Hi, the table-grape growers we supply can't find enough pickers. I'd like us to build them a battery robot that drives itself under the overhead trellis in their greenhouses, cuts one bunch at a time and keeps hold of it until it's set down. Plan on 60 a year, about €25,000 each in parts and labour. We're a small machine and sheet-metal shop with two fitters, and I won't pay more than €1,500 of dedicated tooling for any one part. Our own fitters must be able to repair it during harvest, without sending whole units back to a supplier.

The gates and headlands allow 750 mm of width and 1,050 mm of length. On the move it has to stay under 1,350 mm high, and it should weigh less than 220 kg. The soil is soft: keep the average ground pressure below 20 kPa and leave 70 mm under the belly for hoses. It needs 3 km/h, 15° ramps and five hours on a charge. Our chargers are 48 V. Expect mist and drips from overhead.

Stalks are cut anywhere from 1.0 to 1.5 m up, and up to 0.6 m either side of the machine's centre line. They're 3 to 5 mm thick with at least 80 mm clear between cane and berries. Bunches are up to 150 mm across and 0.8 kg. Vision can be 20 mm out to either side. The picking head should bolt to an ISO 9409-1-50-4-M6 flange, so we can sell other heads later, and that flange must carry 5 kg, head included. Use our standard 15.6 inch touch screen (410 x 236 x 36 mm, VESA 100). One emergency stop must take the power off everything that moves, and nothing may drop when it does.

**Design reasoning**

**1. Loads that follow from the brief**

I size the running gear for 220 kg, which is 2,160 N. On a 15° ramp with 10% rolling resistance the pull is 2,160 × (0.26 + 0.10) ≈ 780 N. In its worst pose the arm carries 5 kg about 1.0 m from its shoulder. The head needs at least 45 mm of opening: a 5 mm stalk plus 20 mm of vision error each way.

**2. Tracks instead of wheels**

At 20 kPa, four wheels 150 mm wide would each need a footprint 180 mm long, which means large soft tyres inside a 750 mm width. Two rubber tracks 148 mm wide touch the ground over 521 mm, from front idler to last road wheel. That gives 2,160 / (2 × 0.148 × 0.521) = 14 kPa.

- The tracks are 522 mm apart between centres and leave room for a hull 348 mm wide.
- Each side has a 216 mm idler on the ground, three 150 mm road wheels and a rear sprocket.
- The wheels are acetal on aluminium hubs, so the bearing fit doesn't depend on plastic.
- Each idler slides 15 mm either way, set by two screws. There is no recoil spring. That is cheaper, but a stone in the track loads the idler directly; whether its axle and screws bear that has still to be worked out.

**3. Track drives laid lengthwise**

The cord runs at a radius of 95.5 mm on the sprocket. The ramp needs 780 × 0.0955 / 2 = 37 N m per track. Turning on the spot at a friction of 0.7 adds about 36 N m, so turning on the ramp takes 73 N m. A 750 W servo with a 30:1 gearbox gives 60 N m rated and 120 N m peak. At 100 rpm it drives 1.0 m/s.

A straight unit won't fit: motor, brake and encoder alone are 195 mm long, and half the hull is 170 mm. Right-angle gearboxes let the motors lie along the hull. The sprocket sits on a 25 mm C45 shaft in its own two bearings, so track pull stays out of the gearbox.

**4. A welded hull, with the arm on its own frame**

The hull is a 3 mm steel tub between 4 mm sides. The road-wheel axles cross below the floor, and a channel round each takes the clamping force of its end screws. The 20 kg battery sits low in the middle.

The arm stands on four steel posts whose feet are screwed through the deck to the hull's beams. The cabinet round it carries no arm load, so its walls can be 1.5 mm sheet. The deck is 4 mm aluminium and weighs 4.9 kg; in steel of that thickness it would weigh 14 kg.

**5. A folding arm instead of a mast**

The blade sits 117 mm above the flange's axis, so a mast cutting at 1.5 m would have to stand at least 1.38 m high. That breaks the travelling height unless it telescopes. A six-axis arm folds to about 1.19 m.

Its links are 408 and 376 mm and its shoulder is 726 mm up. With the head level at 1.5 m, the wrist is 554 mm above the shoulder. The links then reach √(784² − 554²) = 555 mm out, and the blade is 205 mm further: 760 mm against the 600 mm asked.

A complete bought arm would save design work, but a failed joint might have to go back to its supplier. I buy gears, motors, bearings, brakes and drives, and make the joints round them.

**6. Three joint sizes**

Each joint has a 100:1 strain wave gear, a frameless motor, one crossed roller bearing for the tilting load, a power-off brake and a hollow shaft for wires. With estimated link masses and the arm level:

| Joint | Needed | Rated / peak | Brake × 100 |
|---|---|---|---|
| Shoulder | 110 N m | 137 / 333 | 250 N m |
| Elbow | 50 N m | 67 / 157 | 120 N m |
| Wrist 1 | 13 N m | 24 / 54 | 40 N m |

The base uses the shoulder's size, and all three wrist joints share the smallest. A wrist unit at the elbow would be overloaded. A shoulder unit there would add 1.5 kg of bought parts alone. At 150°/s and 75% gear efficiency, the shoulder takes 137 × 2.62 / 0.75 = 480 W from a 500 W motor. The 96 × 5 mm upper arm tube sees about 11 MPa at the shoulder's peak torque, so stress doesn't decide its size.

**7. Cutting and holding the stalk**

Two fingers run on one rail, each driven by a stepper and a lead screw of 2 mm pitch that locks itself. They open to 67 mm between the pads. One blade, bevelled on both sides, passes through the stalk into a slotted anvil, so no shear gap has to be kept.

Below it a sprung jaw grips first. Two springs at 1.4 N/mm, squeezed 17 mm, give about 48 N on a 5 mm stalk. At a friction of 0.5 on two pads that holds 48 N, against 8 N of bunch. About 250 N of the 300 N rated force is left for the cut.

The blade is 111 mm ahead of the flange, so a 150 mm bunch hangs 23 mm clear of the bracket's plug. The head takes up 69 mm of height along the stalk.

**8. Cabinet, screen and drips**

The front leans back 12° to tilt the screen up. The screen's middle is still only 0.47 m above the ground, because the cabinet has to stay below the arm; the operator must stoop. The stop button is lower still, at 0.40 m. IEC 60204-1 asks for at least 0.6 m, so it must move up. Sponge gaskets, 3 mm thick and squeezed to 2, seal the top, foot, service cover and screen. Hoods cover both vents, and the hull's floor has four drains.

**9. Power, stop and cables**

The battery is 48 V, 40 Ah: 1,920 Wh, or 384 W on average over five hours. The stop button works a safety relay that drops two contactors in series. All ten drive motors lose power, eight brakes close and the two lead screws hold themselves.

Arm power and bus run from drive to drive through the hollow shafts. The head's cable climbs the outside under three straps, with loops for the joints' whole travel. It is easy to replace, but it can snag on canes: its loops need guides, which aren't in the model yet.

**How the pieces are made**

- **Arm housings and forearm root:** sand-cast A356, milled at the ends. At 60 machines a year a die wouldn't pay. Whether each pattern with its core boxes stays within €1,500 isn't shown; foundries must quote. The castings carry 2 mm of stock at machined ends.
- **Joint internals:** turned from aluminium or steel, with the bearing seats on one axis; the rear bearing's spider is laser-cut and reamed.
- **Hull, deck and cabinet:** laser-cut and bent sheet, which needs no dedicated tools.
- **Side beams and posts:** sawn from stock sections.
- **Bracket, bar, blocks and sliders:** milled aluminium.
- **Fingers, jaw, anvil and camera yoke:** nylon powder printing, which allows pockets and curved arms without a mould.
- **Blade:** 1.5 mm stainless 420, laser-cut, hardened and ground.

**Assembly and service**

1. Weld and coat the hull; fit gearmotors, shafts and sprockets.
2. Fit axles, wheels and tracks; close with the track plates and tension.
3. Set in the battery; screw down deck and arm frame; mount and wire the electrical gear.
4. Lower the finished cabinet over the frame and close its top, which is notched to slide forward past the arm's foot.
5. Build each joint on the bench, join them from the base outward, plug in the wires and close the caps.
6. Bolt on the head and strap up its cable. Test the stop, zero the joints and calibrate the camera.

A joint's drive is reached by removing one cap. Encoder rings and rear bearing pull off, so a joint can be opened again. A bonded stator is changed together with its motor housing.

**Check against the brief**

- Width about 670 mm of 750, length about 965 mm of 1,050 with the arm folded and the idlers right forward, folded height about 1,190 mm of 1,350: met.
- Mass: under 220 kg by estimate, but not shown; the pieces' masses have to be added up, and the machine is to be weighed.
- Ground pressure 14 kPa of 20 at 220 kg: met. Belly clearance 80 mm against 70 on firm ground: met. On soft soil it isn't shown: with the lugs sunk in just 70 mm is left, so if the belts sink too, skirts and cross beams must sit higher.
- Driving itself: scanner and computer are in the model, navigation is still to be shown. A safety-rated device that stops the machine for people is missing and must be added.
- Speed 3.6 km/h against 3: met. 15° ramp: missed until the arm is safely kept folded there (see the weak spots); torque is sufficient, grip and stability to be tested.
- Five hours: to be tested on a real picking cycle.
- Cutting zone: reach met by geometry at 1.5 m, the farthest corner; clearance in the folded poses near the centre line to be tested.
- Opening 67 mm against 45: met. Stalk clearance: the head takes 69 of 80 mm, which leaves only 11 mm for errors in height; to be tested.
- Cutting force: to be tested on real stalks.
- 5 kg at the flange: met on joint torque. The head is about 3.5 kg, which leaves little beyond a 0.8 kg bunch.
- Flange (four M6 on 50 mm, 31.5 mm recess) and screen mount (VESA 100): met. The battery is 48 V; whether the buyer's chargers have the end voltage for LiFePO4 must be asked.
- Stop and holding: provided for; to be tested.
- Mist and drips: to be tested, once the head's steppers and USB plug have covers, which they lack so far.
- Repair by our own fitters: the layout allows it; times to be tested.
- €25,000: not costed. Three joint sizes, sand castings, plain sheet and stock sections serve it.

Known weak spots: ground contact ends 75 mm behind the arm's axis, so the arm must stay folded on ramps. That need is missed so far: before release the robot needs a safety-rated tilt sensor and a safety-rated switch that senses the folded arm, which the model still lacks; together they must stop arm and tracks whenever the machine is on a slope with the arm out. Three things have to be worked out: where one switch can sense shoulder and elbow together, since at either joint alone it would pass an arm stretched at the other; how its lead crosses the turning base; and how the arm is folded again after such a stop, with its power off and its brakes closed. Joint limits are in software only; the joints need hard stops, so that a fault can't twist off their wires. With wrist 2 turned toward wrist 1 the wide head can't roll fully, so the controller must work out the head's gap to wrist 1 and the forearm from the joint angles, and stop any move that would bring it below 25 mm, the finger gap of ISO 13854. With the head straight the gap is 25 mm, so there it rolls freely.

design.py (build123d, millimetres) builds the pieces and their assembly, and ends with product, the parts list, where each made piece names the folder of its shop programs. Its other words: bodies: what moves as one, the first standing still; joins: how the copies of a body hold; joints: a tree, each at 0 in the pose drawn; stops: copies that meet at the end of a range; couples: gears, screws, belts and cables; followers: pushed along until they touch; rolls: how it runs on the floor; springs: their two ends; cables: drawn only; order: each copy with the way it comes from, and how far; show: about six seconds of the product at work; along: threaded on before the wire is fixed; yearly: how many are made in a year; spec: the ratings, loads, sizes and flows of such a product; drives: what moves each axis; tools: tool points with their payload. Part 1 of 4:

FILE: design.py
"""Tracked grape-picking robot: crawler chassis, control cabinet, six-axis arm and cut-and-hold tool."""

import math
from collections import defaultdict
from dataclasses import dataclass

from build123d import *


# ---------------------------------------------------------------- sizes: running gear
TRACK_W, TRACK_X, TRACK_LINKS = 148, 261, 34  # rubber track 148 x 60 x 34
BELT_T, LUG_H = 14, 10
HORN_H, HORN_IN, HORN_OUT, WINDOW_L, WINDOW_W = 18, 12, 22, 30, 22  # guide horns and sprocket windows
IDLER_D, IDLER_Y = 216, -316
IDLER_Z = BELT_T + LUG_H + IDLER_D / 2
ROAD_D, ROAD_YS = 150, (-115, 45, 205)  # the first leaves the idler its whole travel
ROAD_Z = BELT_T + LUG_H + ROAD_D / 2
WHEEL_W, WHEEL_WEB, WHEEL_GROOVE, WHEEL_GROOVE_DEEP = 100, 56, 48, 20
SPROCKET_Y, SPROCKET_Z, SPROCKET_ROOT, SPROCKET_TIP, SPROCKET_T, SPROCKET_TEETH = 371, 165, 177, 200, 20, 10
WHEEL_HUB_D, WHEEL_FLANGE_D, WHEEL_PCD, WHEEL_SEAL, WHEEL_PRESS = 56, 84, 70, 7, 0.03  # metal hub, with a lip seal 30 x 47 x 7 outside each bearing
AXLE_D, AXLE_END, SPACER_D, TRACK_PLATE_T = 25, 315, 30, 5
AXLE_DRAW = 2  # an axle ends this far short of its stack of spacers, so that the end screw clamps the stack
IDLER_TRAVEL, IDLER_SLOT, COLLAR_D = 15, 25.2, 46  # each idler's travel to either side, its slots, and the collars on which its two tension screws bear
SLIDE_PLATE_L, SLIDE_PLATE_ZS, SLIDE_PLATE_T = 92, (-16, 28), 6  # closes the idler's slot from inside the hull
TENSION_W, TENSION_L, TENSION_SCREW, TENSION_WINDOW = 25, 15, 55, (72, 40)
TENSION_Y = IDLER_Y + IDLER_TRAVEL + COLLAR_D / 2 + 1
DRIVE_FLANGE_D, DRIVE_FLANGE_T, DRIVE_PILOT, DRIVE_BARREL, DRIVE_L, DRIVE_PCD = 100, 10, 62, 66, 75, 84
DRIVE_INNER, DRIVE_OUTER = 1, 51  # where the two shaft bearings start, from the hull side
SHAFT_D, SHAFT_COLLAR, SHAFT_START = 25, 32, -64
KEY_W, KEY_H, KEY_SEAT, KEYSEAT_W = 8, 7, 4, 7.97  # DIN 6885 key 8 x 7 in a P9 seat
KEYWAY_TO = SHAFT_D / 2 + 3.3
GEARBOX, GEARBOX_L, TRACK_MOTOR, TRACK_MOTOR_L = 90, 95, 80, 270

# ---------------------------------------------------------------- sizes: hull, deck and arm frame
HULL_X, HULL_FRONT, HULL_FLOOR = 174, -425, 112
HULL_REAR, HULL_SIDE_T, HULL_T, SKIRT_Z = 430, 4, 3, 80
DECK_W, DECK_L, DECK_T, DECK_Z = 670, 900, 4, 292  # length and thickness
HATCH = (133, -245, 320)  # opening in the deck: half width, front, rear
BEAM_W, BEAM_T, BEAM_GAP = 25, 10, 2  # the side beams, and the gap between their ends and the tub's bent walls
CROSS_W, CROSS_H, CROSS_T = 36, 30, 2  # the cross beams under the floor, one round each road axle
HULL_IN, HULL_TOP = HULL_X - HULL_SIDE_T, DECK_Z - DECK_T
BEAM_X = HULL_IN - BEAM_W / 2
BATTERY_W, BATTERY_L, BATTERY_H, BATTERY_Y, TRAY_T, TRAY_H = 256, 310, 183, -70, 2, 30
POST, POST_WALL, POST_DY, RUNNER_L, RUNNER_T, RUNNER_DY = 40, 2, 75, 260, 8, 115
ARM_PLATE_W, ARM_PLATE_L, ARM_PLATE_T = 360, 200, 10
PANEL_W, PANEL_FRONT, PANEL_REAR, PANEL_T, PANEL_LIFT, PANEL_BOLTS = 500, -380, -10, 4, 16, (-362, -28)  # equipment plate
DECK_BOLTS = (-405, 400)
DRAIN_D, DRAINS = 8, (145, 400)  # in the four corners of the hull's floor

# ---------------------------------------------------------------- sizes: cabinet
CAB_W, CAB_FRONT, CAB_REAR, TOP_Z, LEAN = 616, -447, 345, 630, 12
WALL_T, TOP_T = 1.5, 2
GASKET_T, GASKET_FIT = 3, 2  # sponge gaskets, free and squeezed
CAB_Z, WALL_Z = DECK_Z + GASKET_FIT, TOP_Z - TOP_T - GASKET_FIT
TOP_FLANGE, FOOT_FLANGE, LIP, TOP_SCREW_X, FOOT_SCREW_X = 24, 46, 18, 295, 273  # LIP: the flanges of front and rear
TOP_SCREW_YS, FOOT_SCREW_YS, TOP_FRONT = (-330, -120, 90, 300), (-340, -50, 290), -371
FRONT_SCREW_XS, FRONT_SCREW_Y = (-270, -90, 90, 270), TOP_FRONT + 7
DOOR_W, DOOR_H, DOOR_S, DOOR_DEEP, DOOR_GAP = 426, 268, 184, 10, 1.5  # S: up the slope of the front
WINDOW, PANE = (398, 212), (414, 226, 3)
TAPE_W, TAPE_T = 6, 1.1  # foam tape between door and pane, which lets the acrylic grow and shrink
HINGE_X, HINGE_N, HINGE_DS, HINGE_L = -221, 8.5, 85, 28
DOOR_SWING = 183.6  # until the door lies on the cabinet's corner
BUTTON_X, BUTTON_S, BUTTON_PITCH, BUTTON_HOLE = 254, 107, 41, 22.3  # 22 mm panel devices
SCREEN, VESA, SCREEN_STUDS = (410, 236, 36), 100, (45, 131.5)  # VESA 100
COVER_YS, COVER_ZS, COVER_RIM = (-330, 22), (350, 550), 18  # service cover on the right
FAN, FAN_HOLES, FAN_X, FAN_Z, REAR_SWITCH_X, REAR_SWITCH_Z = 120, 105, 170, 520, 45, 400
HOOD_T, HOOD_DEEP = 2, 40  # rain hoods over the vents
SCANNER_D, SCANNER_H, SCANNER_Y = 68, 29, -310
OUTLET_AT, OUTLET_H, TOOL_CABLE = (8, 5), 12, 10
BOARD_W, BOARD_L, BOARD_T, BOARD_AT, BOARD_HOLES, BOARD_LIFT = 110, 80, 1.6, (-20, -285), (50, 35), 10

# ---------------------------------------------------------------- sizes: arm
ARM_Y, FOOT_D, FOOT_T, FOOT_H, FOOT_PCD = 130, 176, 14, 32, 156
FOOT_DOWEL, FOOT_SLOT = 6.03, 8  # one dowel locates the foot by a reamed hole, and the other clocks it by a radial slot as wide
FILLER_X, NOTCH_X, FILLER_YS = 70, 110, (ARM_Y + 88, CAB_REAR - 12)  # screws of the strip behind the foot, and of the top beside it
PRONG_XS = (76, 99)  # the arm plate's prongs, which carry the gasket under that strip's two seams
UPPER_ARM, FOREARM, WRIST_2, WRIST_3 = 408, 376, 102.5, 94
UPPER_TUBE_D, FORE_TUBE_D = 96, 70
TUBE_WALL, TUBE_LAP = 5, 20
BASE_TURN, UPPER_RISE, FORE_DROP, JOINT_RANGE = -8, 34.5, 1.5, 175
SEAM_GAP, SEAM_DEEP, SEAM_SCREW, BAND_W, BAND_T = 1, 13, 6.5, 12, 2
BAND_L = BAND_W + SEAM_GAP + 0.2  # the band spans the seam, and its greased edge wipes the next housing
CAP_PANEL, TUBE_GLAND = 1, 2.1  # the sunk panel in each cap's face; the chamfer for an O-ring in each tube's mouth
SPIDER_T, SPIDER_ARM, ROTOR_FLOAT, BUS = 4, 8, 0.15, 2  # inside a joint: the rear bearing's spider, the rotor's way until its wave washer lies flat, the twisted bus pair
SEAM_SINK, STOCK, CAP_WALL, CAP_LAP, RATIO = 0.35, 2, 4.4, 7, 100
PRESS, TIGHT, SLIP, GLUE, SPIGOT_PLAY = 0.01, 0.04, 0.04, 0.06, 0.12  # on diameter; PRESS for bearings on shoulders, TIGHT for pins and bushes


@dataclass(frozen=True)
class Size:
    """One size of joint module. Its z runs from the seam to the cap. Apart from d and neck"""

    gear: int  # size of the strain wave gear
    d: float  # housing
    wall: float
    neck: float  # the branch that takes its output
    seam_screws: int
    roller: tuple  # crossed roller bearing: bore, outside, width, inner ring
    spline: tuple  # circular spline: outside, pilot, teeth, bolt circle, front face, width
    spline_screw: tuple  # thread, length, depth of the head
    boss: tuple  # flexspline boss: outside, thickness, bolt circle, thread, screw length
    bearing: str
    motor: tuple  # stator outside, rotor outside, length
    can: tuple  # motor housing: outside, bolt circle
    brake: tuple  # outside, length
    tail: str  # bearing at the rear end of the hollow shaft
    seals: tuple  # lip seals on the rotor shaft and on the hollow shaft: outside, width
    washer: tuple  # wave washer behind the rotor's rear bearing: thickness, free height
    wire: float  # the power cores that feed it, across their insulation
    lead: tuple  # motor lead: radius at which it runs, diameter
    torque: tuple  # rated, peak, speed
    ratings: tuple  # motor W, brake N m, drive A
    grams: tuple  # roller bearing, gear, motor, brake

    bore = property(lambda j: j.d - 2 * j.wall)
    socket = property(lambda j: j.neck - 11)
    shaft = property(lambda j: BEARINGS[j.bearing][0])
    tube = property(lambda j: BEARINGS[j.tail][0])
    ring_bore = property(lambda j: j.shaft - 2)
    washer_room = property(lambda j: j.washer[0] + ROTOR_FLOAT)
    z_spline = property(lambda j: j.spline[4])
    z_can = property(lambda j: j.z_spline + j.spline[5])
    z_bearing = property(lambda j: j.z_can + 1 + j.seals[0][1])
    z_collar = property(lambda j: j.z_bearing + BEARINGS[j.bearing][2])
    z_stator = property(lambda j: j.z_collar + 1)
    z_plate = property(lambda j: j.z_stator + j.motor[2] + 3)
    z_brake = property(lambda j: j.z_plate + BEARINGS[j.bearing][2] + 1)
    z_rings = property(lambda j: j.z_brake + j.brake[1])
    z_spider = property(lambda j: j.z_rings + 8)
    z_drive = property(lambda j: j.z_spider + SPIDER_T)


BEARINGS = {"6700": (10, 15, 4), "6702": (15, 21, 4), "6703": (17, 23, 4), "6802": (15, 24, 5), "6804": (20, 32, 7), "6805": (25, 37, 7), "6005": (25, 47, 12), "6205": (25, 52, 15)}
LARGE = Size(32, 138, 5, 130, 8, (26, 112, 22.5, 80), (110, 90, 84, 100, 44, 13), (5, 55, 10.5), (58, 12, 42, 8, 40), "6805",
             (85, 54, 22), (102, 94), (68, 14), "6703", ((32, 4), (23, 3)), (0.6, 1.8), 3.2, (38, 4.5), (137, 333, 150), (500, 2.5, 30), (1200, 890, 760, 330))
MEDIUM = Size(25, 102, 4.5, 96, 6, (20, 85, 18.5, 62), (85, 67, 63, 75, 36, 10), (4, 45, 8), (44, 10, 32, 6, 35), "6804",
              (68, 42, 22), (82, 76), (54, 19), "6702", ((26, 4), (21, 3)), (0.5, 1.5), 3.2, (30, 4), (67, 157, 150), (400, 1.2, 20), (560, 420, 470, 240))
SMALL = Size(17, 76, 4, 72, 6, (14, 62, 16.5, 43), (60, 48, 44, 54, 29, 7), (3, 35, 6.5), (31, 8, 22, 5, 30), "6802",
             (46, 27, 15), (58, 53), (36, 14), "6700", ((21, 3), (14, 3)), (0.3, 1.2), 2.6, (20.3, 3), (24, 54, 180), (130, 0.4, 8), (270, 170, 140, 80))


@dataclass(frozen=True)
class Housing:
    """A joint's T-shaped housing: the barrel along z, the branch along x."""

    name: str
    size: Size
    length: float
    branch_z: float
    branch_d: float
    reach: float  # from the barrel's axis to the branch's end, or to the tube's shoulder
    cap: str
    cap_l: float
    takes: Size = None  # the joint whose output sits in the branch; without one, a tube goes over it
    flare: tuple = ()  # a branch that widens toward the barrel: its height there, diameter, and where the cone starts


BASE = Housing("Base housing", LARGE, 133, 67, LARGE.neck, 99, "Base cap", 13, LARGE)
SHOULDER = Housing("Shoulder housing", LARGE, 147, 94, UPPER_TUBE_D, 108, "Shoulder cap", 28, flare=(81, 126, 50))
ELBOW = Housing("Elbow housing", MEDIUM, 123, 57, UPPER_TUBE_D, 63, "Elbow cap", 26)
WRIST_A = Housing("First wrist housing", SMALL, 92, 48, FORE_TUBE_D, 50, "Wrist cap", 18)
WRIST_B = Housing("Second wrist housing", SMALL, 92, 48, SMALL.neck, 68, "Wrist cap", 18, SMALL)
WRIST_C = Housing("Third wrist housing", SMALL, 92, 48, SMALL.neck, WRIST_2 - 48 - SEAM_GAP, "Wrist cap", 18, SMALL)
KNEE_Z, KNEE_L, KNEE_D, KNEE_REACH = 85, 128, 80, 52  # the forearm's root
UPPER_TUBE_L, FORE_TUBE_L = UPPER_ARM - SHOULDER.reach - ELBOW.reach, FOREARM - KNEE_REACH - WRIST_A.reach
TOOL_FLANGE_L = WRIST_3 - WRIST_C.branch_z - SEAM_GAP
ISO_PCD, ISO_RECESS = 50, 31.5  # ISO 9409-1-50-4-M6

# ---------------------------------------------------------------- sizes: tool (origin on the flange's axis, TOOL_AHEAD before its face; x along the bar, y back, z up)
BRACKET_D, BRACKET_T, BRACKET_TOP_W, BRACKET_SCREW_X = 66, 10, 56, 18
BAR_L, BAR_Z, BAR_T, BAR_YS = 276, 84, 9, (-28, 54)
BLOCK_L, BLOCK_W, BLOCK_SCREWS = 54, 46, (12, 42)
SCREW_Y, ROD_D, ROD_DZ, ROD_SEAT = 22, 8, 15, 16
SCREW_Z, BLOCK_X = BAR_Z + BAR_T + BLOCK_W / 2, BAR_L / 2 - BLOCK_L
STEPPER, STEPPER_L, NEMA, LEAD = 42, 38, 31, 2  # NEMA 17 with a Tr8 x 2 lead screw
RAIL, RAIL_L, RAIL_Y, RAIL_PITCH = (15, 10), 200, -18, 40  # MGN15 rail
CARRIAGE, CARRIAGE_X, CARRIAGE_HOLES = (58.8, 32, 16), 33, 25  # MGN15H carriage
CARRIAGE_ROOM, CHANNEL_LEAD_IN = 0.12, 0.5  # the slider seats on the carriage's top and its rear, reference edge; its channel's close front wall keeps the cut from turning it
SLIDER_XS, SLIDER_YS, SLIDER_ZS = (5, 35, 50), (-38, 1.5, 10, 34), (106, 117, 126)  # the plate over the carriage, and the nut's boss behind it
REACH_XS, REACH_Y = (15, 29), -110  # the slider's arm inside the finger
NUT_D, NUT_L = 14, 22
FINGER_X, FINGER_W, FINGER_ZS = 12, 35, (70, 117)
FINGER_YS, FINGER_SCREW_YS = (-116, -44), (-61, -51)  # so far ahead that a bunch 150 across hangs clear of the bracket
FINGER_SHUT, FINGER_OPEN = 2, 33
STOP_D, STOP_L, STOP_Y = 6, 28, 8  # pins at the ends of the sliders' travel
BLADE_T, BLADE_L, BLADE_Y, BLADE_HOLE_DY, BLADE_BEVEL = 1.5, 44, -88, 12, 12  # bevelled from both sides
ANVIL_X, ANVIL_H, ANVIL_SLOT = -2, 10, (6, 2.8)  # its face and height; depth and height of the slot that the blade enters
PAD_T, PAD_H, PAD_L, PAD_Z, PAD_XS = 3, 20, 40, 93, (-2, -1)  # rubber pads under the blade, and the faces of the left and the right one
JAW_L, JAW_TRAVEL, JAW_POCKET, JAW_BOSS, JAW_DY = 17, 18, 12, 4, 10  # the sprung jaw in the right finger
SPRING_D, SPRING_WIRE, SPRING_COILS, SPRING_FREE, SPRING_L = 14, 1.2, 6, 41, JAW_POCKET + JAW_TRAVEL  # two of 1.4 N/mm: 49 N on a 5 mm stalk as it parts
SHOULDER_SCREW = (5, 30, 4, 8)  # ISO 7379: shoulder, its length, thread, its length
YOKE_W, YOKE_NECK, YOKE_YS, YOKE_GAP, YOKE_ZS, YOKE_SCREW_X = 140, 114, (40, 54), 82, (-44, 26, 50), 46
WRIST_GAP = 25  # behind the tool, where the wrist's housings sweep past: a finger's gap to ISO 13854
TOOL_AHEAD = SMALL.d / 2 + WRIST_GAP + YOKE_YS[1] - WRIST_3
CAMERA, CAMERA_X, CAMERA_Z, CAMERA_HOLES = (90, 25, 25), -106, -4, 45
HUB, HUB_X, HUB_Z, HUB_SCREW, HUB_BOOT = (24, 26, 20), -56, -31, 6, (14, 10, -6, 7)  # boot: across, length, and where it sits on the left face
USB_PLUG, USB_TONGUE = (10, 16, 8), (8.4, 2.6, 6.5)  # right-angle USB-C plug
STEPPER_LEAD, LEAD_XS, LEAD_Y, LEAD_Z, LEAD_HOLE = 4, (-55, -48), 34, 50, (110, 48.5)  # the steppers' leads run in front of the yoke, and up through the bar behind the blocks

# ---------------------------------------------------------------- features
PITCH = {3: 0.5, 4: 0.7, 5: 0.8, 6: 1, 8: 1.25, 10: 1.5}
CLEAR = {3: 3.4, 4: 4.5, 5: 5.5, 6: 6.6, 8: 9, 10: 11}
CUT, UP, DOWN = Mode.SUBTRACT, (0, 0, 1), (0, 0, -1)


def polar(r, angle):
    return r * math.cos(math.radians(angle)), r * math.sin(math.radians(angle))


def circle_of(count, d, start=0):
    return [polar(d / 2, start + 360 * k / count) for k in range(count)]


def corners(x, y):
    return [(-x, -y), (x, -y), (x, y), (-x, y)]


def pairs(xs, ys):
    return [(side * x, y) for side in (1, -1) for x in xs for y in ys]


def frame(origin, z, x):
    return Location(Plane(origin=origin, z_dir=z, x_dir=x))


def outline(points):
    """A face in XY through (x, y) or (x, y, corner): a positive corner is a radius, a negative one a chamfer."""
    spots, ends, edges = [Vector(p[0], p[1]) for p in points], [], []
    for k, p in enumerate(spots):
        corner = points[k][2] if len(points[k]) > 2 else 0
        u, v = (spots[k - 1] - p).normalized(), (spots[(k + 1) % len(spots)] - p).normalized()
        half = math.radians(u.get_angle(v)) / 2
        back = corner / math.tan(half) if corner > 0 else -corner
        ends.append((p + u * back, p + v * back, corner > 0 and p + (u + v).normalized() * (corner / math.sin(half) - corner)))
    for (a, b, crown), following in zip(ends, ends[1:] + ends[:1]):
        if (a - b).length > 1e-6:
            edges.append(Edge.make_three_point_arc(a, crown, b) if crown else Edge.make_line(a, b))
        if (b - following[0]).length > 1e-6:
            edges.append(Edge.make_line(b, following[0]))
    return Face(Wire(edges))


def turned(points, mode=Mode.ADD, at=Location()):
    """Revolves an (r, z) outline about the z axis of at."""
    revolve(at * (Plane.XZ * outline(points)), Axis(at), mode=mode)


def prism(points, start, end, plane=Plane.XY, mode=Mode.ADD):
    extrude(plane.offset(start) * outline(points), end - start, dir=plane.z_dir, mode=mode)


def block(x0, x1, y0, y1, z0, z1, mode=Mode.ADD, corner=0):
    prism([(x0, y0, corner), (x1, y0, corner), (x1, y1, corner), (x0, y1, corner)], z0, z1, mode=mode)


def rod(d, start, end, at=(0, 0), plane=Plane.XY, mode=Mode.ADD):
    with Locations(plane.location * Pos(*at, (start + end) / 2)):
        Cylinder(d / 2, abs(end - start), mode=mode)


def ring(outside, inside, z0, z1, edge=0):
    turned([(inside / 2, z0, -edge), (outside / 2, z0, -edge), (outside / 2, z1, -edge), (inside / 2, z1, -edge)])


def hexagon(across, start, end, mode=Mode.ADD):
    prism(circle_of(6, across / math.cos(math.pi / 6)), start, end, mode=mode)


def flange(a, b, t, *legs):
    """Bends a flange of a sheet (z 0 to t) at its edge from a to b, which has the sheet on its left. legs: (angle, flat length); + folds up. The inside radius is t."""
    a, b = Vector(*a), Vector(*b)
    along = (b - a).normalized()
    plane = Plane(origin=a, x_dir=along.cross(Vector(UP)), z_dir=-along)
    spot, heading, faces = Vector(0, t / 2), 0, []
    for angle, length in legs:
        side = math.copysign(1, angle)
        centre = spot + Vector(*polar(1.5 * t, heading + 90 * side))
        arcs = [[centre + Vector(*polar(r, heading - 90 * side + angle * k / 2)) for k in range(3)] for r in (t, 2 * t)]
        heading += angle
        run = Vector(*polar(length, heading))
        way = [arcs[0][2], arcs[0][2] + run, arcs[1][2] + run, arcs[1][2]]
        edges = [Edge.make_three_point_arc(*arc) for arc in arcs] + [Edge.make_line(p, q) for p, q in [*zip(way, way[1:]), (arcs[0][0], arcs[1][0])]]
        faces.append(plane * Face(Wire(edges)))
        spot = (way[1] + way[2]) / 2
    extrude(faces, (b - a).length, dir=along)


@dataclass
class Bore:
    """A drilled hole. With thread it is tapped that deep, and d is the thread's size."""

    at: tuple
    along: tuple
    d: float
    depth: float
    through: bool = True
    thread: float = 0
    sink: float = 0  # countersink, across at the mouth
    recess: tuple = ()  # counterbore: diameter, depth
    ream: bool = False


def tapped(at, along, m, depth, through=False):
    return Bore(at, along, m, depth if through else depth + 1.6 * PITCH[m], through, thread=depth)


def drill(holes):
    tools = []
    for h in holes:
        r, core = h.d / 2, (h.d - PITCH[h.d]) / 2 if h.thread else h.d / 2
        mouth = [(r, -0.6)]
        if h.sink:
            mouth = [(h.sink / 2 + 0.6, -0.6), (r, h.sink / 2 - r)]
        if h.recess:
            mouth = [(h.recess[0] / 2, -0.6), (h.recess[0] / 2, h.recess[1]), (r, h.recess[1])]
        if h.through:
            floor = [(r, h.depth + 0.6), (0, h.depth + 0.6)]
        else:
            floor = [(r, h.thread), (core, h.thread)] * bool(h.thread) + [(core, h.depth), (0, h.depth + 0.6 * core)]
        tool = Solid.revolve(Plane.XZ * outline([(0, -0.6), *mouth, *floor]), 360, Axis.Z)
        tools.append(Plane(origin=h.at, z_dir=h.along) * tool)
    add(tools, mode=CUT)


def radial(at, count, d):
    """Frames round the z axis of at, on a circle of diameter d, each with its z outward."""
    return [at * frame((x, y, 0), (x, y, 0), UP) for x, y in circle_of(count, d, 180 / count)]


def way(at, direction=UP):
    return tuple(round(v, 6) for v in (at * Pos(*direction)).position - at.position)


def spot(at, point=(0, 0, 0)):
    return tuple(round(v, 4) for v in (at * Pos(*point)).position)


def radial_sunk(at, count, d, wall):
    return [Bore(spot(f), way(f, DOWN), CLEAR[4], wall, sink=9) for f in radial(at, count, d - 2 * SEAM_SINK)]


def radial_tapped(at, count, d, depth, through):
    return [tapped(spot(f), way(f, DOWN), 4, depth, through) for f in radial(at, count, d)]


# ---------------------------------------------------------------- standard parts
def shank(m, length, top=0):
    return [(m / 2, top), (m / 2, -length, -min(0.12 * m, 0.6)), (0, -length)]


def make_cap_screw(m, length):
    head, key = {3: (5.5, 2.5), 4: (7, 3), 5: (8.5, 4), 6: (10, 5), 8: (13, 6), 10: (16, 8)}[m]
    with BuildPart() as p:
        turned([(0, m), (head / 2, m, -m / 10), (head / 2, 0), *shank(m, length)])
        hexagon(key, 0.45 * m, m, CUT)
    return p.part


def make_button_screw(m, length):
    head, high, key = {3: (5.7, 1.65, 2), 4: (7.6, 2.2, 2.5), 5: (9.5, 2.75, 3), 8: (14, 4.4, 5)}[m]
    with BuildPart() as p:
        turned([(0, high), (0.3 * head, high), (0.45 * head, 0.5 * high), (head / 2, 0.15 * high), (head / 2, 0), *shank(m, length)])
        hexagon(key, 0.3 * high, high, CUT)
    return p.part


def make_sunk_screw(m, length):
    with BuildPart() as p:
        turned([(0, 0), (1.12 * m, 0), *shank(m, length, -0.62 * m)])
        hexagon({3: 2, 4: 2.5}[m], -0.44 * m, 0, CUT)
    return p.part


def make_hex_bolt(length):
    with BuildPart() as p:
        hexagon(16, 0, 6.4)
        turned([(0, 0), *shank(10, length)])
    return p.part


def make_nut(m):
    across, high = {4: (7, 3.2), 10: (16, 8.4), 22: (26, 4)}[m]
    with BuildPart() as p:
        hexagon(across, 0, high)
        rod(m, 0, high, mode=CUT)
    return p.part


def make_ring(outside, inside, length, edge=0):
    with BuildPart() as p:
        ring(outside, inside, 0, length, edge)
    return p.part


def make_pin(d, length, edge=0.5):
    with BuildPart() as p:
        turned([(0, 0), (d / 2, 0, -edge), (d / 2, length, -edge), (0, length)])
    return p.part


def make_clinch_nut():
    with BuildPart() as p:
        turned([(2.5, -0.9), (3.2, -0.9), (3.2, 0), (4.35, 0), (4.35, 2), (2.5, 2)])
    return p.part


def make_insert(m, length):
    with BuildPart() as p:
        ring(m + 1, m, -length, 0)
    return p.part


def make_bearing_ring(number, outer):
    bore, outside, width = BEARINGS[number]
    between = bore + 0.32 * (outside - bore)
    return make_ring(outside, between + 0.5, width, 0.3) if outer else make_ring(between, bore, width, 0.2)


def make_o_ring(bore):
    with BuildPart() as p:
        Torus(bore / 2 + 0.75, 0.75)
    return p.part


def make_lip_seal(bore, outside, width):
    """Its open side, with the lip, faces +z."""
    r, out = bore / 2, outside / 2
    t, heel = 0.3 * min(out - r, width), r + (out - r) / 4
    with BuildPart() as p:
        turned([(heel, 0), (out, 0, -0.3), (out, width), (out - t, width), (out - t, t), (heel + t, t), (r + t, 0.85 * width), (r, 0.85 * width), (r, 0.6 * width)])
    return p.part


def make_pillar(length, stud):
    """Hexagon spacer, M3 male and female."""
    with BuildPart() as p:
        hexagon(4.5, 0, length)
        turned([(0, 0), *shank(3, stud)])
        rod(3, length - 7, length, mode=CUT)
    return p.part


def make_key(length, seat, width=KEY_W):
    """Its origin is the middle of its seat. A key shorter than its seat has one square end (form AB)."""
    with BuildPart() as p:
        with BuildSketch(Plane.YZ):
            SlotOverall(seat, width, rotation=90)
        extrude(amount=KEY_H)
        if length < seat:
            block(0, KEY_H, -width, width, length - seat / 2, seat, CUT)
    return p.part


# ---------------------------------------------------------------- running gear
def track_runs(out):
    """The track's line at out from its inner face: for each wheel its centre (y, z), radius and the angles between which it is wrapped."""
    wheels = [((SPROCKET_Y, SPROCKET_Z), SPROCKET_ROOT / 2), ((IDLER_Y, IDLER_Z), IDLER_D / 2), ((ROAD_YS[-1], ROAD_Z), ROAD_D / 2)]
    normals = []
    for (a, r), (b, s) in zip(wheels, wheels[1:] + wheels[:1]):
        normals.append(math.degrees(math.atan2(b[1] - a[1], b[0] - a[0]) - math.acos((r - s) / math.dist(a, b))))
    return [(Vector(*c), r + out, normals[k - 1], normals[k - 1] + (normals[k] - normals[k - 1]) % 360) for k, (c, r) in enumerate(wheels)]


def track_edges(out):
    arcs = [[c + Vector(*polar(r, a + (b - a) * k / 2)) for k in range(3)] for c, r, a, b in track_runs(out)]
    return [e for arc, following in zip(arcs, arcs[1:] + arcs[:1]) for e in (Edge.make_three_point_arc(*arc), Edge.make_line(arc[2], following[0]))]


def track_station(link):
    """A frame on the track's cord, link pitches on from where it meets the sprocket: x across, z outward."""
    edges = track_edges(BELT_T / 2)
    s = link % TRACK_LINKS * sum(e.length for e in edges) / TRACK_LINKS
    for e in edges:
        if s <= e.length:
            p, t = e @ (s / e.length), e % (s / e.length)
            return frame((0, p.X, p.Y), (0, t.Y, -t.X), (1, 0, 0))
        s -= e.length


def make_track():
    edge = TRACK_W / 2 - 0.5
    with BuildPart() as lug:
        with BuildSketch(Plane.XY.offset(BELT_T / 2 - 3)):
            Polygon((12, -9), (33, -9), (41, -19), (edge, -19), (edge, 9), (49, 9), (41, 19), (12, 19), align=None)
        extrude(amount=LUG_H + 3, taper=15)
        prism([(edge - 18, BELT_T / 2 + LUG_H + 1), (edge + 1, BELT_T / 2 + 2), (edge + 1, BELT_T / 2 + LUG_H + 1)], -25, 25, Plane.XZ, CUT)
    with BuildPart() as horn:
        prism([(-9, -BELT_T / 2 + 2), (-4, -BELT_T / 2 - HORN_H), (4, -BELT_T / 2 - HORN_H), (9, -BELT_T / 2 + 2)], HORN_IN, HORN_OUT, Plane.YZ)
    with BuildPart() as p:
        belt = Face(Wire(track_edges(BELT_T)), [Wire(track_edges(0))])
        extrude(Plane.YZ * belt, TRACK_W / 2, both=True)
        about = Rot(0, 0, 180)
        add([track_station(k + 0.25) * lug.part for k in range(TRACK_LINKS)] + [track_station(k + 0.75) * about * lug.part for k in range(TRACK_LINKS)])
        add([track_station(k + 0.5) * side * horn.part for k in range(TRACK_LINKS) for side in (Location(), about)])
        with Locations(*[track_station(k) for k in range(TRACK_LINKS)]):
            Box(WINDOW_W, WINDOW_L, BELT_T + 6, mode=CUT)
        block(-TRACK_W, TRACK_W, HULL_FRONT, HULL_REAR, -5, 0, CUT)
    return p.part


WHEEL_SCREWS, WHEEL_HUB_END = circle_of(4, WHEEL_PCD, 45), WHEEL_WEB / 2 + WHEEL_SEAL


def wheel_holes():
    return [tapped((x, y, -WHEEL_WEB / 2), UP, 6, 20) for x, y in WHEEL_SCREWS]


def wheel(d):
    """Twin-rim wheel, dished on both faces; the track's horns run in its groove."""
    half = [(WHEEL_HUB_D / 2, WHEEL_WEB / 2, -0.8), (d / 2 - 32, WHEEL_WEB / 2), (d / 2 - 14, WHEEL_W / 2), (d / 2, WHEEL_W / 2, 3), (d / 2, WHEEL_GROOVE / 2),
            (d / 2 - WHEEL_GROOVE_DEEP, WHEEL_GROOVE / 2)]
    with BuildPart() as p:
        turned(half + [(q[0], -q[1], *q[2:]) for q in reversed(half)])
        drill(wheel_holes())
    return p.part


def make_idler():
    return wheel(IDLER_D)


def make_road_wheel():
    return wheel(ROAD_D)


def wheel_hub_holes():
    return [Bore((x, y, -WHEEL_HUB_END), UP, CLEAR[6], WHEEL_SEAL) for x, y in WHEEL_SCREWS]


def make_wheel_hub():
    """Holds a wheel's bearings and seals, so that their fit doesn't depend on the plastic."""
    _, outside, width = BEARINGS["6005"]
    seat, barrel, rim, end, land = (outside - WHEEL_PRESS) / 2, (WHEEL_HUB_D - SLIP) / 2, WHEEL_FLANGE_D / 2, WHEEL_HUB_END, WHEEL_WEB / 2 - width
    with BuildPart() as p:
        turned([(seat, -end, -0.8), (rim, -end, -0.5), (rim, -WHEEL_WEB / 2, -0.5), (barrel, -WHEEL_WEB / 2), (barrel, end, -1), (seat, end, -0.8),
                (seat, land), (seat - 3, land), (seat - 3, -land), (seat, -land)])
        drill(wheel_hub_holes())
    return p.part


ROAD_AXLE, IDLER_AXLE = (AXLE_DRAW - AXLE_END, AXLE_END - AXLE_DRAW), (HULL_IN, AXLE_END + TRACK_PLATE_T - AXLE_DRAW)
AXLE_FIT, SHAFT_LEAD = AXLE_D - 0.05, 0.5  # before plating; the bearings slide on


def axle_holes(start, end):
    return [tapped((0, 0, end), DOWN, 10, 22), tapped((0, 0, start), UP, 10, 22)]


def axle(start, end):
    with BuildPart() as p:
        turned([(0, start), (AXLE_FIT / 2, start, -SHAFT_LEAD), (AXLE_FIT / 2, end, -SHAFT_LEAD), (0, end)])
        drill(axle_holes(start, end))
    return p.part


def make_axle():
    return axle(*ROAD_AXLE)


def make_idler_axle():
    """Each idler has its own, from the hull's side to the track plate."""
    return axle(*IDLER_AXLE)


def make_slide_plate():
    """Screwed to the idler axle's inner end. Its lower edge runs along the hull's floor and keeps the axle from turning."""
    with BuildPart() as p:
        block(-SLIDE_PLATE_L / 2, SLIDE_PLATE_L / 2, *SLIDE_PLATE_ZS, 0, SLIDE_PLATE_T, corner=4)
        Hole(CLEAR[10] / 2)
    return p.part


INNER_SPACER_L, OUTER_SPACER_L = TRACK_X - WHEEL_WEB / 2 - HULL_X, AXLE_END - TRACK_X - WHEEL_WEB / 2


def spacer(length):
    return make_ring(SPACER_D, AXLE_D + 0.3, length, 0.3)


def collared_spacer(length, collar_d, collar_t):
    bore, r = AXLE_D / 2 + 0.15, SPACER_D / 2
    with BuildPart() as p:
        turned([(bore, 0, -0.3), (collar_d / 2, 0, -0.5), (collar_d / 2, collar_t, -0.5), (r, collar_t, 1), (r, length, -0.5), (bore, length, -0.3)])
    return p.part


def make_inner_spacer():
    return collared_spacer(INNER_SPACER_L, 38, 4)


def make_bearing_spacer():
    return spacer(WHEEL_WEB - 2 * BEARINGS["6005"][2])


def make_outer_spacer():
    return spacer(OUTER_SPACER_L)


def make_idler_bush():
    """Its collar is clamped on the track plate and takes the outer tension screw."""
    return collared_spacer(OUTER_SPACER_L, COLLAR_D, 8)


def make_idler_spacer():
    """Its collar is clamped on the hull's side and takes the inner tension screw."""
    return collared_spacer(INNER_SPACER_L, COLLAR_D, 18)


def idler_slot(t):
    with BuildSketch() as slot:
        with Locations((IDLER_Y, IDLER_Z)):
            SlotCenterToCenter(2 * IDLER_TRAVEL, IDLER_SLOT)
    extrude(slot.sketch, t, mode=CUT)


def make_track_plate():
    """Ties the outer ends of the road wheels' axles and guides the idler's. Its x is the vehicle's y."""
    first, last, rear, (length, high) = ROAD_YS[0], ROAD_YS[-1], TENSION_Y + TENSION_L, TENSION_WINDOW
    with BuildPart() as p:
        prism([(IDLER_Y - 44, IDLER_Z - 34, 24), (rear + length - 30, IDLER_Z - 34, 40), (first - 20, ROAD_Z - 26, 40), (last + 28, ROAD_Z - 26, 20), (last + 28, ROAD_Z + 20, 20),
               (last - 30, IDLER_Z + 22, 30), (first + 30, IDLER_Z + 22, 60), (rear + length + 15, IDLER_Z + 34, 60), (IDLER_Y - 44, IDLER_Z + 34, 24)], 0, TRACK_PLATE_T)
        idler_slot(TRACK_PLATE_T)
        block(IDLER_Y, rear + 1, IDLER_Z - IDLER_SLOT / 2, IDLER_Z + IDLER_SLOT / 2, 0, TRACK_PLATE_T, CUT)
        block(rear, rear + length, IDLER_Z - high / 2, IDLER_Z + high / 2, 0, TRACK_PLATE_T, CUT, corner=5)  # room for two spanners
        for y in ROAD_YS:
            rod(CLEAR[10], 0, TRACK_PLATE_T, (y, ROAD_Z), mode=CUT)
        for a, b in zip(ROAD_YS, ROAD_YS[1:]):
            block(a + 28, b - 36, ROAD_Z - 8, IDLER_Z + 4, 0, TRACK_PLATE_T, CUT, corner=12)
    return p.part


def make_sprocket():
    root, tip = SPROCKET_ROOT / 2, SPROCKET_TIP / 2
    with BuildPart() as p:
        with BuildSketch():
            Circle(root)
            with PolarLocations(0, SPROCKET_TEETH):
                add(outline([(root - 4, -13), (tip, -6, 3), (tip, 6, 3), (root - 4, 13)]))
            with PolarLocations(55, SPROCKET_TEETH // 2, 36):
                Circle(19, mode=CUT)
        extrude(amount=SPROCKET_T)
        rod(SHAFT_D, 0, SPROCKET_T, mode=CUT)
        block(0, KEYWAY_TO, -KEY_W / 2, KEY_W / 2, 0, SPROCKET_T, CUT)
    return p.part


SPROCKET_AT = TRACK_X - SPROCKET_T / 2 - HULL_X
SHAFT_END = SPROCKET_AT + SPROCKET_T - 0.5
KEYS = ((SHAFT_START + 30, 45, 45), (SPROCKET_AT + 14.5, 18, 28))  # middle of the seat, key, seat; the sprocket's runs out at the end


def drive_shaft_holes():
    return [tapped((0, 0, SHAFT_END), DOWN, 10, 19)]


def make_drive_shaft():
    slip, seat, collar = (SHAFT_D - SLIP) / 2, (SHAFT_D + PRESS) / 2, DRIVE_OUTER + BEARINGS["6205"][2]
    with BuildPart() as p:
        turned([(0, SHAFT_START), (slip, SHAFT_START, -1), (slip, DRIVE_INNER - 1.3), (11.95, DRIVE_INNER - 1.3), (11.95, DRIVE_INNER), (seat, DRIVE_INNER),
                (seat, collar), (SHAFT_COLLAR / 2, collar), (SHAFT_COLLAR / 2, SPROCKET_AT, -1), (slip, SPROCKET_AT), (slip, SHAFT_END, -0.5), (0, SHAFT_END)])
        for middle, _, length in KEYS:
            add(Pos(SHAFT_D / 2 - KEY_SEAT, 0, middle) * make_key(length, length, KEYSEAT_W), mode=CUT)
        drill(drive_shaft_holes())
    return p.part


def drive_housing_holes():
    return [Bore((x, y, 0), UP, CLEAR[8], DRIVE_FLANGE_T) for x, y in circle_of(4, DRIVE_PCD, 45)]


def make_drive_housing():
    _, seat, width = BEARINGS["6205"]
    r, back = (seat - PRESS) / 2, 0.5 - HULL_SIDE_T
    with BuildPart() as p:
        turned([(r, back, -0.5), (DRIVE_PILOT / 2, back, -0.5), (DRIVE_PILOT / 2, 0), (DRIVE_FLANGE_D / 2, 0, -0.5), (DRIVE_FLANGE_D / 2, DRIVE_FLANGE_T, -1),
                (DRIVE_BARREL / 2, DRIVE_FLANGE_T, 1), (DRIVE_BARREL / 2, DRIVE_L, -1), (r, DRIVE_L, -0.8), (r, DRIVE_OUTER), (r - 3, DRIVE_OUTER),
                (r - 3, DRIVE_INNER + width), (r, DRIVE_INNER + width)])
        drill(drive_housing_holes())
    return p.part


def gearmotor_holes():
    return [tapped((x, y, 0), DOWN, 8, 14) for x, y in circle_of(4, DRIVE_PCD, 45)]


GEARMOTOR_PLUGS = [(TRACK_MOTOR_L - back, 0, -GEARBOX_L / 2 - TRACK_MOTOR / 2 - 14) for back in (85, 12)]


def make_gearmotor():
    """Right-angle gearbox, adapter, servo motor, brake and encoder cover. z is the output's axis, the motor lies along x."""
    middle = -GEARBOX_L / 2
    with BuildPart() as p:
        block(-GEARBOX / 2, GEARBOX / 2, -GEARBOX / 2, GEARBOX / 2, -GEARBOX_L, 0, corner=8)
        rod(70, GEARBOX / 2, 85, (0, middle), Plane.YZ)
        for start, end, side in ((75, 95, TRACK_MOTOR), (95, 205, TRACK_MOTOR - 4), (205, 245, TRACK_MOTOR), (245, TRACK_MOTOR_L, TRACK_MOTOR - 8)):
            prism([(y, middle + z, -9) for y, z in corners(side / 2, side / 2)], start, end, Plane.YZ)
        for x, y, z in GEARMOTOR_PLUGS:
            rod(20, z, middle, (x, y))
        rod(45.2, -GEARBOX_L + 8, 0, mode=CUT)
        rod(60.2, middle - 10.1, middle + 10.1, mode=CUT)
        drill(gearmotor_holes())
    return p.part


def make_gearmotor_output():
    with BuildPart() as p:
        ring(45, SHAFT_D, -GEARBOX_L + 8.1, -0.5, 0.5)
        ring(60, 44, -GEARBOX_L / 2 - 10, -GEARBOX_L / 2 + 10)
        block(0, KEYWAY_TO, -KEY_W / 2, KEY_W / 2, -GEARBOX_L, 0, CUT)
    return p.part


# ---------------------------------------------------------------- hull, deck and arm frame
def make_hull_tub():
    bend, front, rear = 2 * HULL_T, HULL_FRONT + 2 * HULL_T, HULL_REAR - 2 * HULL_T
    with BuildPart() as p:
        block(-HULL_IN, HULL_IN, front, rear, 0, HULL_T)
        with Locations(*corners(*DRAINS)):
            Hole(DRAIN_D / 2)
        flange((-HULL_IN, front), (HULL_IN, front), HULL_T, (90, HULL_TOP - HULL_FLOOR - bend))
        flange((HULL_IN, rear), (-HULL_IN, rear), HULL_T, (90, HULL_TOP - HULL_FLOOR - bend))
    return p.part


def make_cross_beam():
    """A channel between the skirts, which takes the clamping force of an axle's end screws"""
    half, leg = CROSS_W / 2 - 2 * CROSS_T, (90, CROSS_H - 2 * CROSS_T)
    with BuildPart() as p:
        block(-HULL_IN, HULL_IN, -half, half, 0, CROSS_T)
        Hole(DRAIN_D / 2)
        flange((-HULL_IN, -half), (HULL_IN, -half), CROSS_T, leg)
        flange((HULL_IN, half), (-HULL_IN, half), CROSS_T, leg)
    return p.part


def make_hull_side():
    """Its x is the vehicle's y; the skirt carries the road wheels' axles."""
    low, first, last = HULL_FLOOR - 2, ROAD_YS[0], ROAD_YS[-1]
    with BuildPart() as p:
        prism([(HULL_FRONT, low, 6), (first - 60, low, 20), (first - 25, SKIRT_Z, 20), (last + 25, SKIRT_Z, 20), (last + 60, low, 20), (HULL_REAR, low, 6),
               (HULL_REAR, HULL_TOP), (HULL_FRONT, HULL_TOP)], 0, HULL_SIDE_T)
        idler_slot(HULL_SIDE_T)
        for y in ROAD_YS:
            rod(AXLE_D + 0.3, 0, HULL_SIDE_T, (y, ROAD_Z), mode=CUT)
        rod(DRIVE_PILOT + 0.3, 0, HULL_SIDE_T, (SPROCKET_Y, SPROCKET_Z), mode=CUT)
        for y, z in circle_of(4, DRIVE_PCD, 45):
            rod(CLEAR[8], 0, HULL_SIDE_T, (SPROCKET_Y + y, SPROCKET_Z + z), mode=CUT)
    return p.part


BEAM_YS = (*DECK_BOLTS, *PANEL_BOLTS, ARM_Y - RUNNER_DY, ARM_Y + RUNNER_DY)
BEAM_ENDS = (HULL_FRONT + HULL_T + BEAM_GAP, HULL_REAR - HULL_T - BEAM_GAP)


def side_beam_holes():
    return [tapped((0, y, 0), DOWN, 8, BEAM_T, True) for y in BEAM_YS]


def make_side_beam():
    with BuildPart() as p:
        block(-BEAM_W / 2, BEAM_W / 2, *BEAM_ENDS, -BEAM_T, 0)
        drill(side_beam_holes())
    return p.part


def tension_block_holes():
    return [tapped((0, 0, TENSION_L), DOWN, 10, TENSION_L, True)]


def make_tension_block():
    with BuildPart() as p:
        block(-TENSION_W / 2, TENSION_W / 2, -TENSION_W / 2, TENSION_W / 2, 0, TENSION_L)
        drill(tension_block_holes())
    return p.part


def pan(x, y, t, angle, length):
    """Four flanges round a sheet whose flat reaches x and y to each side."""
    block(-x, x, -y, y, 0, t)
    spots = [Vector(*c) for c in corners(x, y)]
    for a, b in zip(spots, spots[1:] + spots[:1]):
        relief = (b - a).normalized() * (t / 2)
        flange(a + relief, b - relief, t, (angle, length))


def make_battery_tray():
    with BuildPart() as p:
        pan(BATTERY_W / 2 + 0.5 - TRAY_T, BATTERY_L / 2 + 0.5 - TRAY_T, TRAY_T, 90, TRAY_H - 2 * TRAY_T)
    return p.part


BATTERY_POSTS = [(x, BATTERY_L / 2 - 40, BATTERY_H + 14) for x in (80, -80, 0)]  # plus, minus, charge


def make_battery():
    with BuildPart() as p:
        block(-BATTERY_W / 2, BATTERY_W / 2, -BATTERY_L / 2, BATTERY_L / 2, 0, BATTERY_H)
        fillet(p.edges(), 5)
        for x, y, z in BATTERY_POSTS:
            rod(22, BATTERY_H, z, (x, y))
        for y in (-115, 65):  # recessed handles
            block(-55, 55, y - 20, y + 20, BATTERY_H - 36, BATTERY_H, CUT, corner=8)
            rod(12, -56, 56, (y, BATTERY_H - 7), Plane.YZ)
    return p.part


BATTERY_PAD = (200, 60, 12, BATTERY_Y)  # sponge, squeezed by a third: width, length, thickness, place


def make_battery_pad():
    with BuildPart() as p:
        block(-BATTERY_PAD[0] / 2, BATTERY_PAD[0] / 2, -BATTERY_PAD[1] / 2, BATTERY_PAD[1] / 2, -BATTERY_PAD[2], 0, corner=10)
    return p.part


FILLER_SCREWS, FOOT_SCREWS = pairs([FILLER_X], FILLER_YS), pairs([FOOT_SCREW_X], FOOT_SCREW_YS)
TOP_SCREWS = [(x, FRONT_SCREW_Y) for x in FRONT_SCREW_XS] + pairs([TOP_SCREW_X], TOP_SCREW_YS) + pairs([NOTCH_X], FILLER_YS) + pairs([FILLER_X], [2 * ARM_Y - FILLER_YS[0]])
REAR_LIP = CAB_REAR - 2 * WALL_T - LIP


def deck_holes():
    return [tapped((x, y, DECK_T), DOWN, 4, DECK_T, True) for name in ("Left track drive", "Right track drive") for x, y in GEAR[name].screws]


def make_deck():
    with BuildPart() as p:
        block(-DECK_W / 2, DECK_W / 2, -DECK_L / 2, DECK_L / 2, 0, DECK_T, corner=3)
        block(-HATCH[0], HATCH[0], HATCH[1], HATCH[2], 0, DECK_T, CUT, corner=10)
        with Locations(*[(side * BEAM_X, y) for side in (1, -1) for y in BEAM_YS]):
            Hole(CLEAR[8] / 2)
        with Locations(*FOOT_SCREWS):
            Hole(3.2)  # for clinch nuts M5
        drill(deck_holes())
    return p.part


POST_L = WALL_Z - ARM_PLATE_T - DECK_Z - RUNNER_T

def make_frame_post():
    with BuildPart() as p:
        block(-POST / 2, POST / 2, -POST / 2, POST / 2, 0, POST_L, corner=2 * POST_WALL)
        block(POST_WALL - POST / 2, POST / 2 - POST_WALL, POST_WALL - POST / 2, POST / 2 - POST_WALL, 0, POST_L, CUT, corner=POST_WALL)
    return p.part


def make_frame_runner():
    with BuildPart() as p:
        block(-POST / 2 - 5, POST / 2 + 5, -RUNNER_L / 2, RUNNER_L / 2, 0, RUNNER_T, corner=5)
        with Locations((0, -RUNNER_DY), (0, RUNNER_DY), (0, -POST_DY), (0, POST_DY)):  # two screws, and a vent under each post
            Hole(CLEAR[8] / 2)
    return p.part


def arm_plate_holes():
    return [tapped((x, y, ARM_PLATE_T), DOWN, 8, ARM_PLATE_T, True) for x, y in circle_of(4, FOOT_PCD, 45)] + [
        Bore((x, y, ARM_PLATE_T), DOWN, 6 - TIGHT / 2, ARM_PLATE_T, ream=True) for x, y in circle_of(2, FOOT_PCD)] + [
        tapped((x, y - ARM_Y, ARM_PLATE_T), DOWN, 5, ARM_PLATE_T, True) for x, y in TOP_SCREWS + FILLER_SCREWS if abs(x) <= NOTCH_X and abs(y - ARM_Y) < ARM_PLATE_L / 2]


def make_arm_plate():
    with BuildPart() as p:
        block(-ARM_PLATE_W / 2, ARM_PLATE_W / 2, -ARM_PLATE_L / 2, ARM_PLATE_L / 2, 0, ARM_PLATE_T, corner=8)
        for side in (1, -1):
            block(*sorted(side * x for x in PRONG_XS), 0, REAR_LIP - 1 - ARM_Y, 0, ARM_PLATE_T, corner=2)
        rod(80, 0, ARM_PLATE_T, mode=CUT)
        drill(arm_plate_holes())
    return p.part


# ---------------------------------------------------------------- cabinet
SIN, COS, TAN = (f(math.radians(LEAN)) for f in (math.sin, math.cos, math.tan))
FACE = frame((0, CAB_FRONT, DECK_Z), (0, -COS, SIN), (1, 0, 0))  # the front's outer face: y up the slope, z outward
BACK = frame((0, CAB_REAR, 0), (0, 1, 0), (-1, 0, 0))  # the rear's outer face
BUTTONS = [(BUTTON_X, BUTTON_S + k * BUTTON_PITCH) for k in range(3)]
HINGES = [(HINGE_X, DOOR_S + side * HINGE_DS) for side in (1, -1)]
HINGE_SCREW, HINGE_TAB = 10, -3.5
STUDS = [(x, DOOR_S + s) for x, s in corners(*SCREEN_STUDS)]


def setback(angle):
    return 2 * WALL_T * math.tan(math.radians(angle) / 2)


def front_lip(z, angle):
    """Where the front's flange at the height z ends."""
    return CAB_FRONT + (z - DECK_Z) * TAN + setback(angle) + LIP


FOOT_LIP, TOP_LIP = front_lip(CAB_Z, 90 + LEAN), front_lip(WALL_Z, 90 - LEAN)
FRONT_AT = FACE * Pos(0, 0, -WALL_T)
COVER_SCREWS = [(y, z) for y in COVER_YS for z in COVER_ZS] + [(sum(COVER_YS) / 2, z + side * COVER_RIM / 2) for z, side in zip(COVER_ZS, (-1, 1))]


def make_cabinet_front():
    half, own = CAB_W / 2, FRONT_AT.inverse()
    low, top = (CAB_Z - DECK_Z) / COS + setback(90 + LEAN), (WALL_Z - DECK_Z) / COS - setback(90 - LEAN)
    with BuildPart() as p:
        block(-half, half, low, top, 0, WALL_T)
        block(-WINDOW[0] / 2, WINDOW[0] / 2, DOOR_S - WINDOW[1] / 2, DOOR_S + WINDOW[1] / 2, 0, WALL_T, CUT, corner=4)
        with Locations(*BUTTONS):
            Hole(BUTTON_HOLE / 2)
        with Locations(*[(x, s + side * HINGE_SCREW) for x, s in HINGES for side in (1, -1)]):
            Hole(CLEAR[3] / 2)
        with Locations(*STUDS):
            Hole(2)  # for clinch studs M4
        flange((half, top), (-half, top), WALL_T, (LEAN - 90, LIP))
        flange((-half, low), (half, low), WALL_T, (-LEAN - 90, LIP))
        drill([Bore(spot(own, (x, FRONT_SCREW_Y, WALL_Z)), way(own, DOWN), 6.4, WALL_T) for x in FRONT_SCREW_XS])
    return p.part


def side_flange_holes(side):
    """In the wall's own frame: z is the vehicle's x, from the wall's left face."""
    at = lambda x: side * x - (CAB_W / 2 - WALL_T if side > 0 else -CAB_W / 2)
    return [Bore((y, WALL_Z, at(TOP_SCREW_X)), (0, -1, 0), 6.4, WALL_T) for y in TOP_SCREW_YS] + [
        Bore((y, CAB_Z, at(FOOT_SCREW_X)), (0, 1, 0), 6, WALL_T) for y in FOOT_SCREW_YS]


def cabinet_side(side):
    """Its x is the vehicle's y, its y the height."""
    low, high, rear = CAB_Z + 2 * WALL_T, WALL_Z - 2 * WALL_T, CAB_REAR - WALL_T
    front = lambda z: CAB_FRONT + WALL_T / COS + (z - DECK_Z) * TAN
    with BuildPart() as p:
        prism([(front(low), low, -1), (rear, low), (rear, high), (front(high), high)], 0, WALL_T)
        if side > 0:
            block(COVER_YS[0] + COVER_RIM, COVER_YS[1] - COVER_RIM, *COVER_ZS, 0, WALL_T, CUT, corner=10)
            with Locations(*COVER_SCREWS):
                Hole(3.2)
        flange((REAR_LIP - 0.3, high), (TOP_LIP + 0.3, high), WALL_T, (-90 * side, TOP_FLANGE - 2 * WALL_T))
        flange((FOOT_LIP + 0.3, low), (REAR_LIP - 0.3, low), WALL_T, (-90 * side, FOOT_FLANGE - 2 * WALL_T))
        drill(side_flange_holes(side))
    return p.part


def make_right_wall():
    return cabinet_side(1)


def make_left_wall():
    return cabinet_side(-1)


VENTS = [(side * FAN_X, FAN_Z) for side in (1, -1)]  # fan and filter
REAR_DEVICES = [(side * REAR_SWITCH_X, REAR_SWITCH_Z) for side in (-1, 1)]  # isolator and charge socket
REAR_SCREWS = pairs((FILLER_X, NOTCH_X), FILLER_YS[1:])


def make_cabinet_rear():
    half, low, top = CAB_W / 2, CAB_Z + 2 * WALL_T, WALL_Z - 2 * WALL_T
    with BuildPart() as p:
        block(-half, half, low, top, 0, WALL_T)
        with BuildSketch():
            with Locations(*VENTS):
                with GridLocations(0, 10, 1, 9):
                    SlotOverall(92, 6)
                with Locations(*corners(FAN_HOLES / 2, FAN_HOLES / 2)):
                    Circle(CLEAR[4] / 2)
            with Locations(*REAR_DEVICES):
                Circle(BUTTON_HOLE / 2)
        extrude(amount=WALL_T, mode=CUT)
        flange((half, top), (-half, top), WALL_T, (-90, LIP))
        flange((-half, low), (half, low), WALL_T, (-90, LIP))
        drill([Bore((x, WALL_Z, y - CAB_REAR + WALL_T), (0, -1, 0), 6.4, WALL_T) for x, y in REAR_SCREWS])
    return p.part


SCANNER_SCREWS, OUTLET_SCREWS = circle_of(3, 52, 90), [(0, -16), (0, 16)]


def make_cabinet_top():
    with BuildPart() as p:
        block(-CAB_W / 2, CAB_W / 2, TOP_FRONT, CAB_REAR, 0, TOP_T, corner=2)
        rod(FOOT_D + 2, 0, TOP_T, (0, ARM_Y), mode=CUT)
        block(-FOOT_D / 2 - 1, FOOT_D / 2 + 1, ARM_Y, CAB_REAR, 0, TOP_T, CUT)  # lets the top come off forward with the arm in place
        with Locations(*TOP_SCREWS):
            Hole(CLEAR[5] / 2)
        for at, screws, way_through in (((0, SCANNER_Y), SCANNER_SCREWS, 30), (OUTLET_AT, OUTLET_SCREWS, 21)):
            with Locations(at):
                Hole(way_through / 2)
                with Locations(*screws):
                    Hole(CLEAR[3] / 2)
    return p.part


def make_top_filler():
    """Closes the top's notch behind the foot"""
    with BuildPart() as p:
        block(-FOOT_D / 2, FOOT_D / 2, ARM_Y + 32, CAB_REAR, 0, TOP_T, corner=2)
        rod(FOOT_D + 2, 0, TOP_T, (0, ARM_Y), mode=CUT)
        with Locations(*FILLER_SCREWS):
            Hole(CLEAR[5] / 2)
    return p.part


def make_side_cover():
    with BuildPart() as p:
        block(COVER_YS[0] - COVER_RIM, COVER_YS[1] + COVER_RIM, COVER_ZS[0] - COVER_RIM, COVER_ZS[1] + COVER_RIM, 0, WALL_T, corner=8)
        with Locations(*COVER_SCREWS):
            Hole(CLEAR[5] / 2)
    return p.part


def gasket_frame(outside, inside):
    """outside, inside: from and to in x, from and to in y."""
    block(*outside, 0, GASKET_T, corner=6)
    block(*inside, 0, GASKET_T, CUT, corner=4)


def make_top_gasket():
    """Lies on the walls' flanges, and on the arm plate round the foot, which it hugs, and under the filler's seams"""
    out, inner, patch = CAB_W / 2 - 1, CAB_W / 2 - TOP_FLANGE, NOTCH_X + 12
    with BuildPart() as p:
        gasket_frame((-out, out, TOP_FRONT, CAB_REAR - 1), (-inner, inner, TOP_LIP, REAR_LIP))
        block(-patch, patch, ARM_Y - ARM_PLATE_L / 2, ARM_Y + ARM_PLATE_L / 2, 0, GASKET_T, corner=10)
        for side in (1, -1):
            block(*sorted(side * x for x in PRONG_XS), ARM_Y, REAR_LIP, 0, GASKET_T)
        rod(FOOT_D - 1, 0, GASKET_T, (0, ARM_Y), mode=CUT)
        with Locations(*TOP_SCREWS, *FILLER_SCREWS):
            Hole(CLEAR[5] / 2)
    return p.part


def make_deck_gasket():
    """Under the cabinet's foot flanges"""
    out, inner = CAB_W / 2 - 1, CAB_W / 2 - FOOT_FLANGE
    with BuildPart() as p:
        gasket_frame((-out, out, CAB_FRONT + 3, CAB_REAR - 1), (-inner, inner, FOOT_LIP, REAR_LIP))
        with Locations(*FOOT_SCREWS):
            Hole(CLEAR[5] / 2)
    return p.part


def make_cover_gasket():
    """Under the side cover"""
    (front, rear), (low, high), rim = COVER_YS, COVER_ZS, COVER_RIM - 1
    with BuildPart() as p:
        gasket_frame((front - rim, rear + rim, low - rim, high + rim), (front + COVER_RIM, rear - COVER_RIM, low, high))
        with Locations(*COVER_SCREWS):
            Hole(CLEAR[5] / 2)
    return p.part


def make_screen_gasket():
    """Between the front and the screen's bezel"""
    with BuildPart() as p:
        gasket_frame(*[(-w / 2, w / 2, -h / 2, h / 2) for w, h in (SCREEN[:2], WINDOW)])
    return p.part


def make_thumb_screw():
    with BuildPart() as p:
        turned([(0, 4), (14, 4, 1.5), (14, 0), *shank(5, 8)])
        block(-9, 9, -1.2, 1.2, 2.2, 4, CUT)
    return p.part
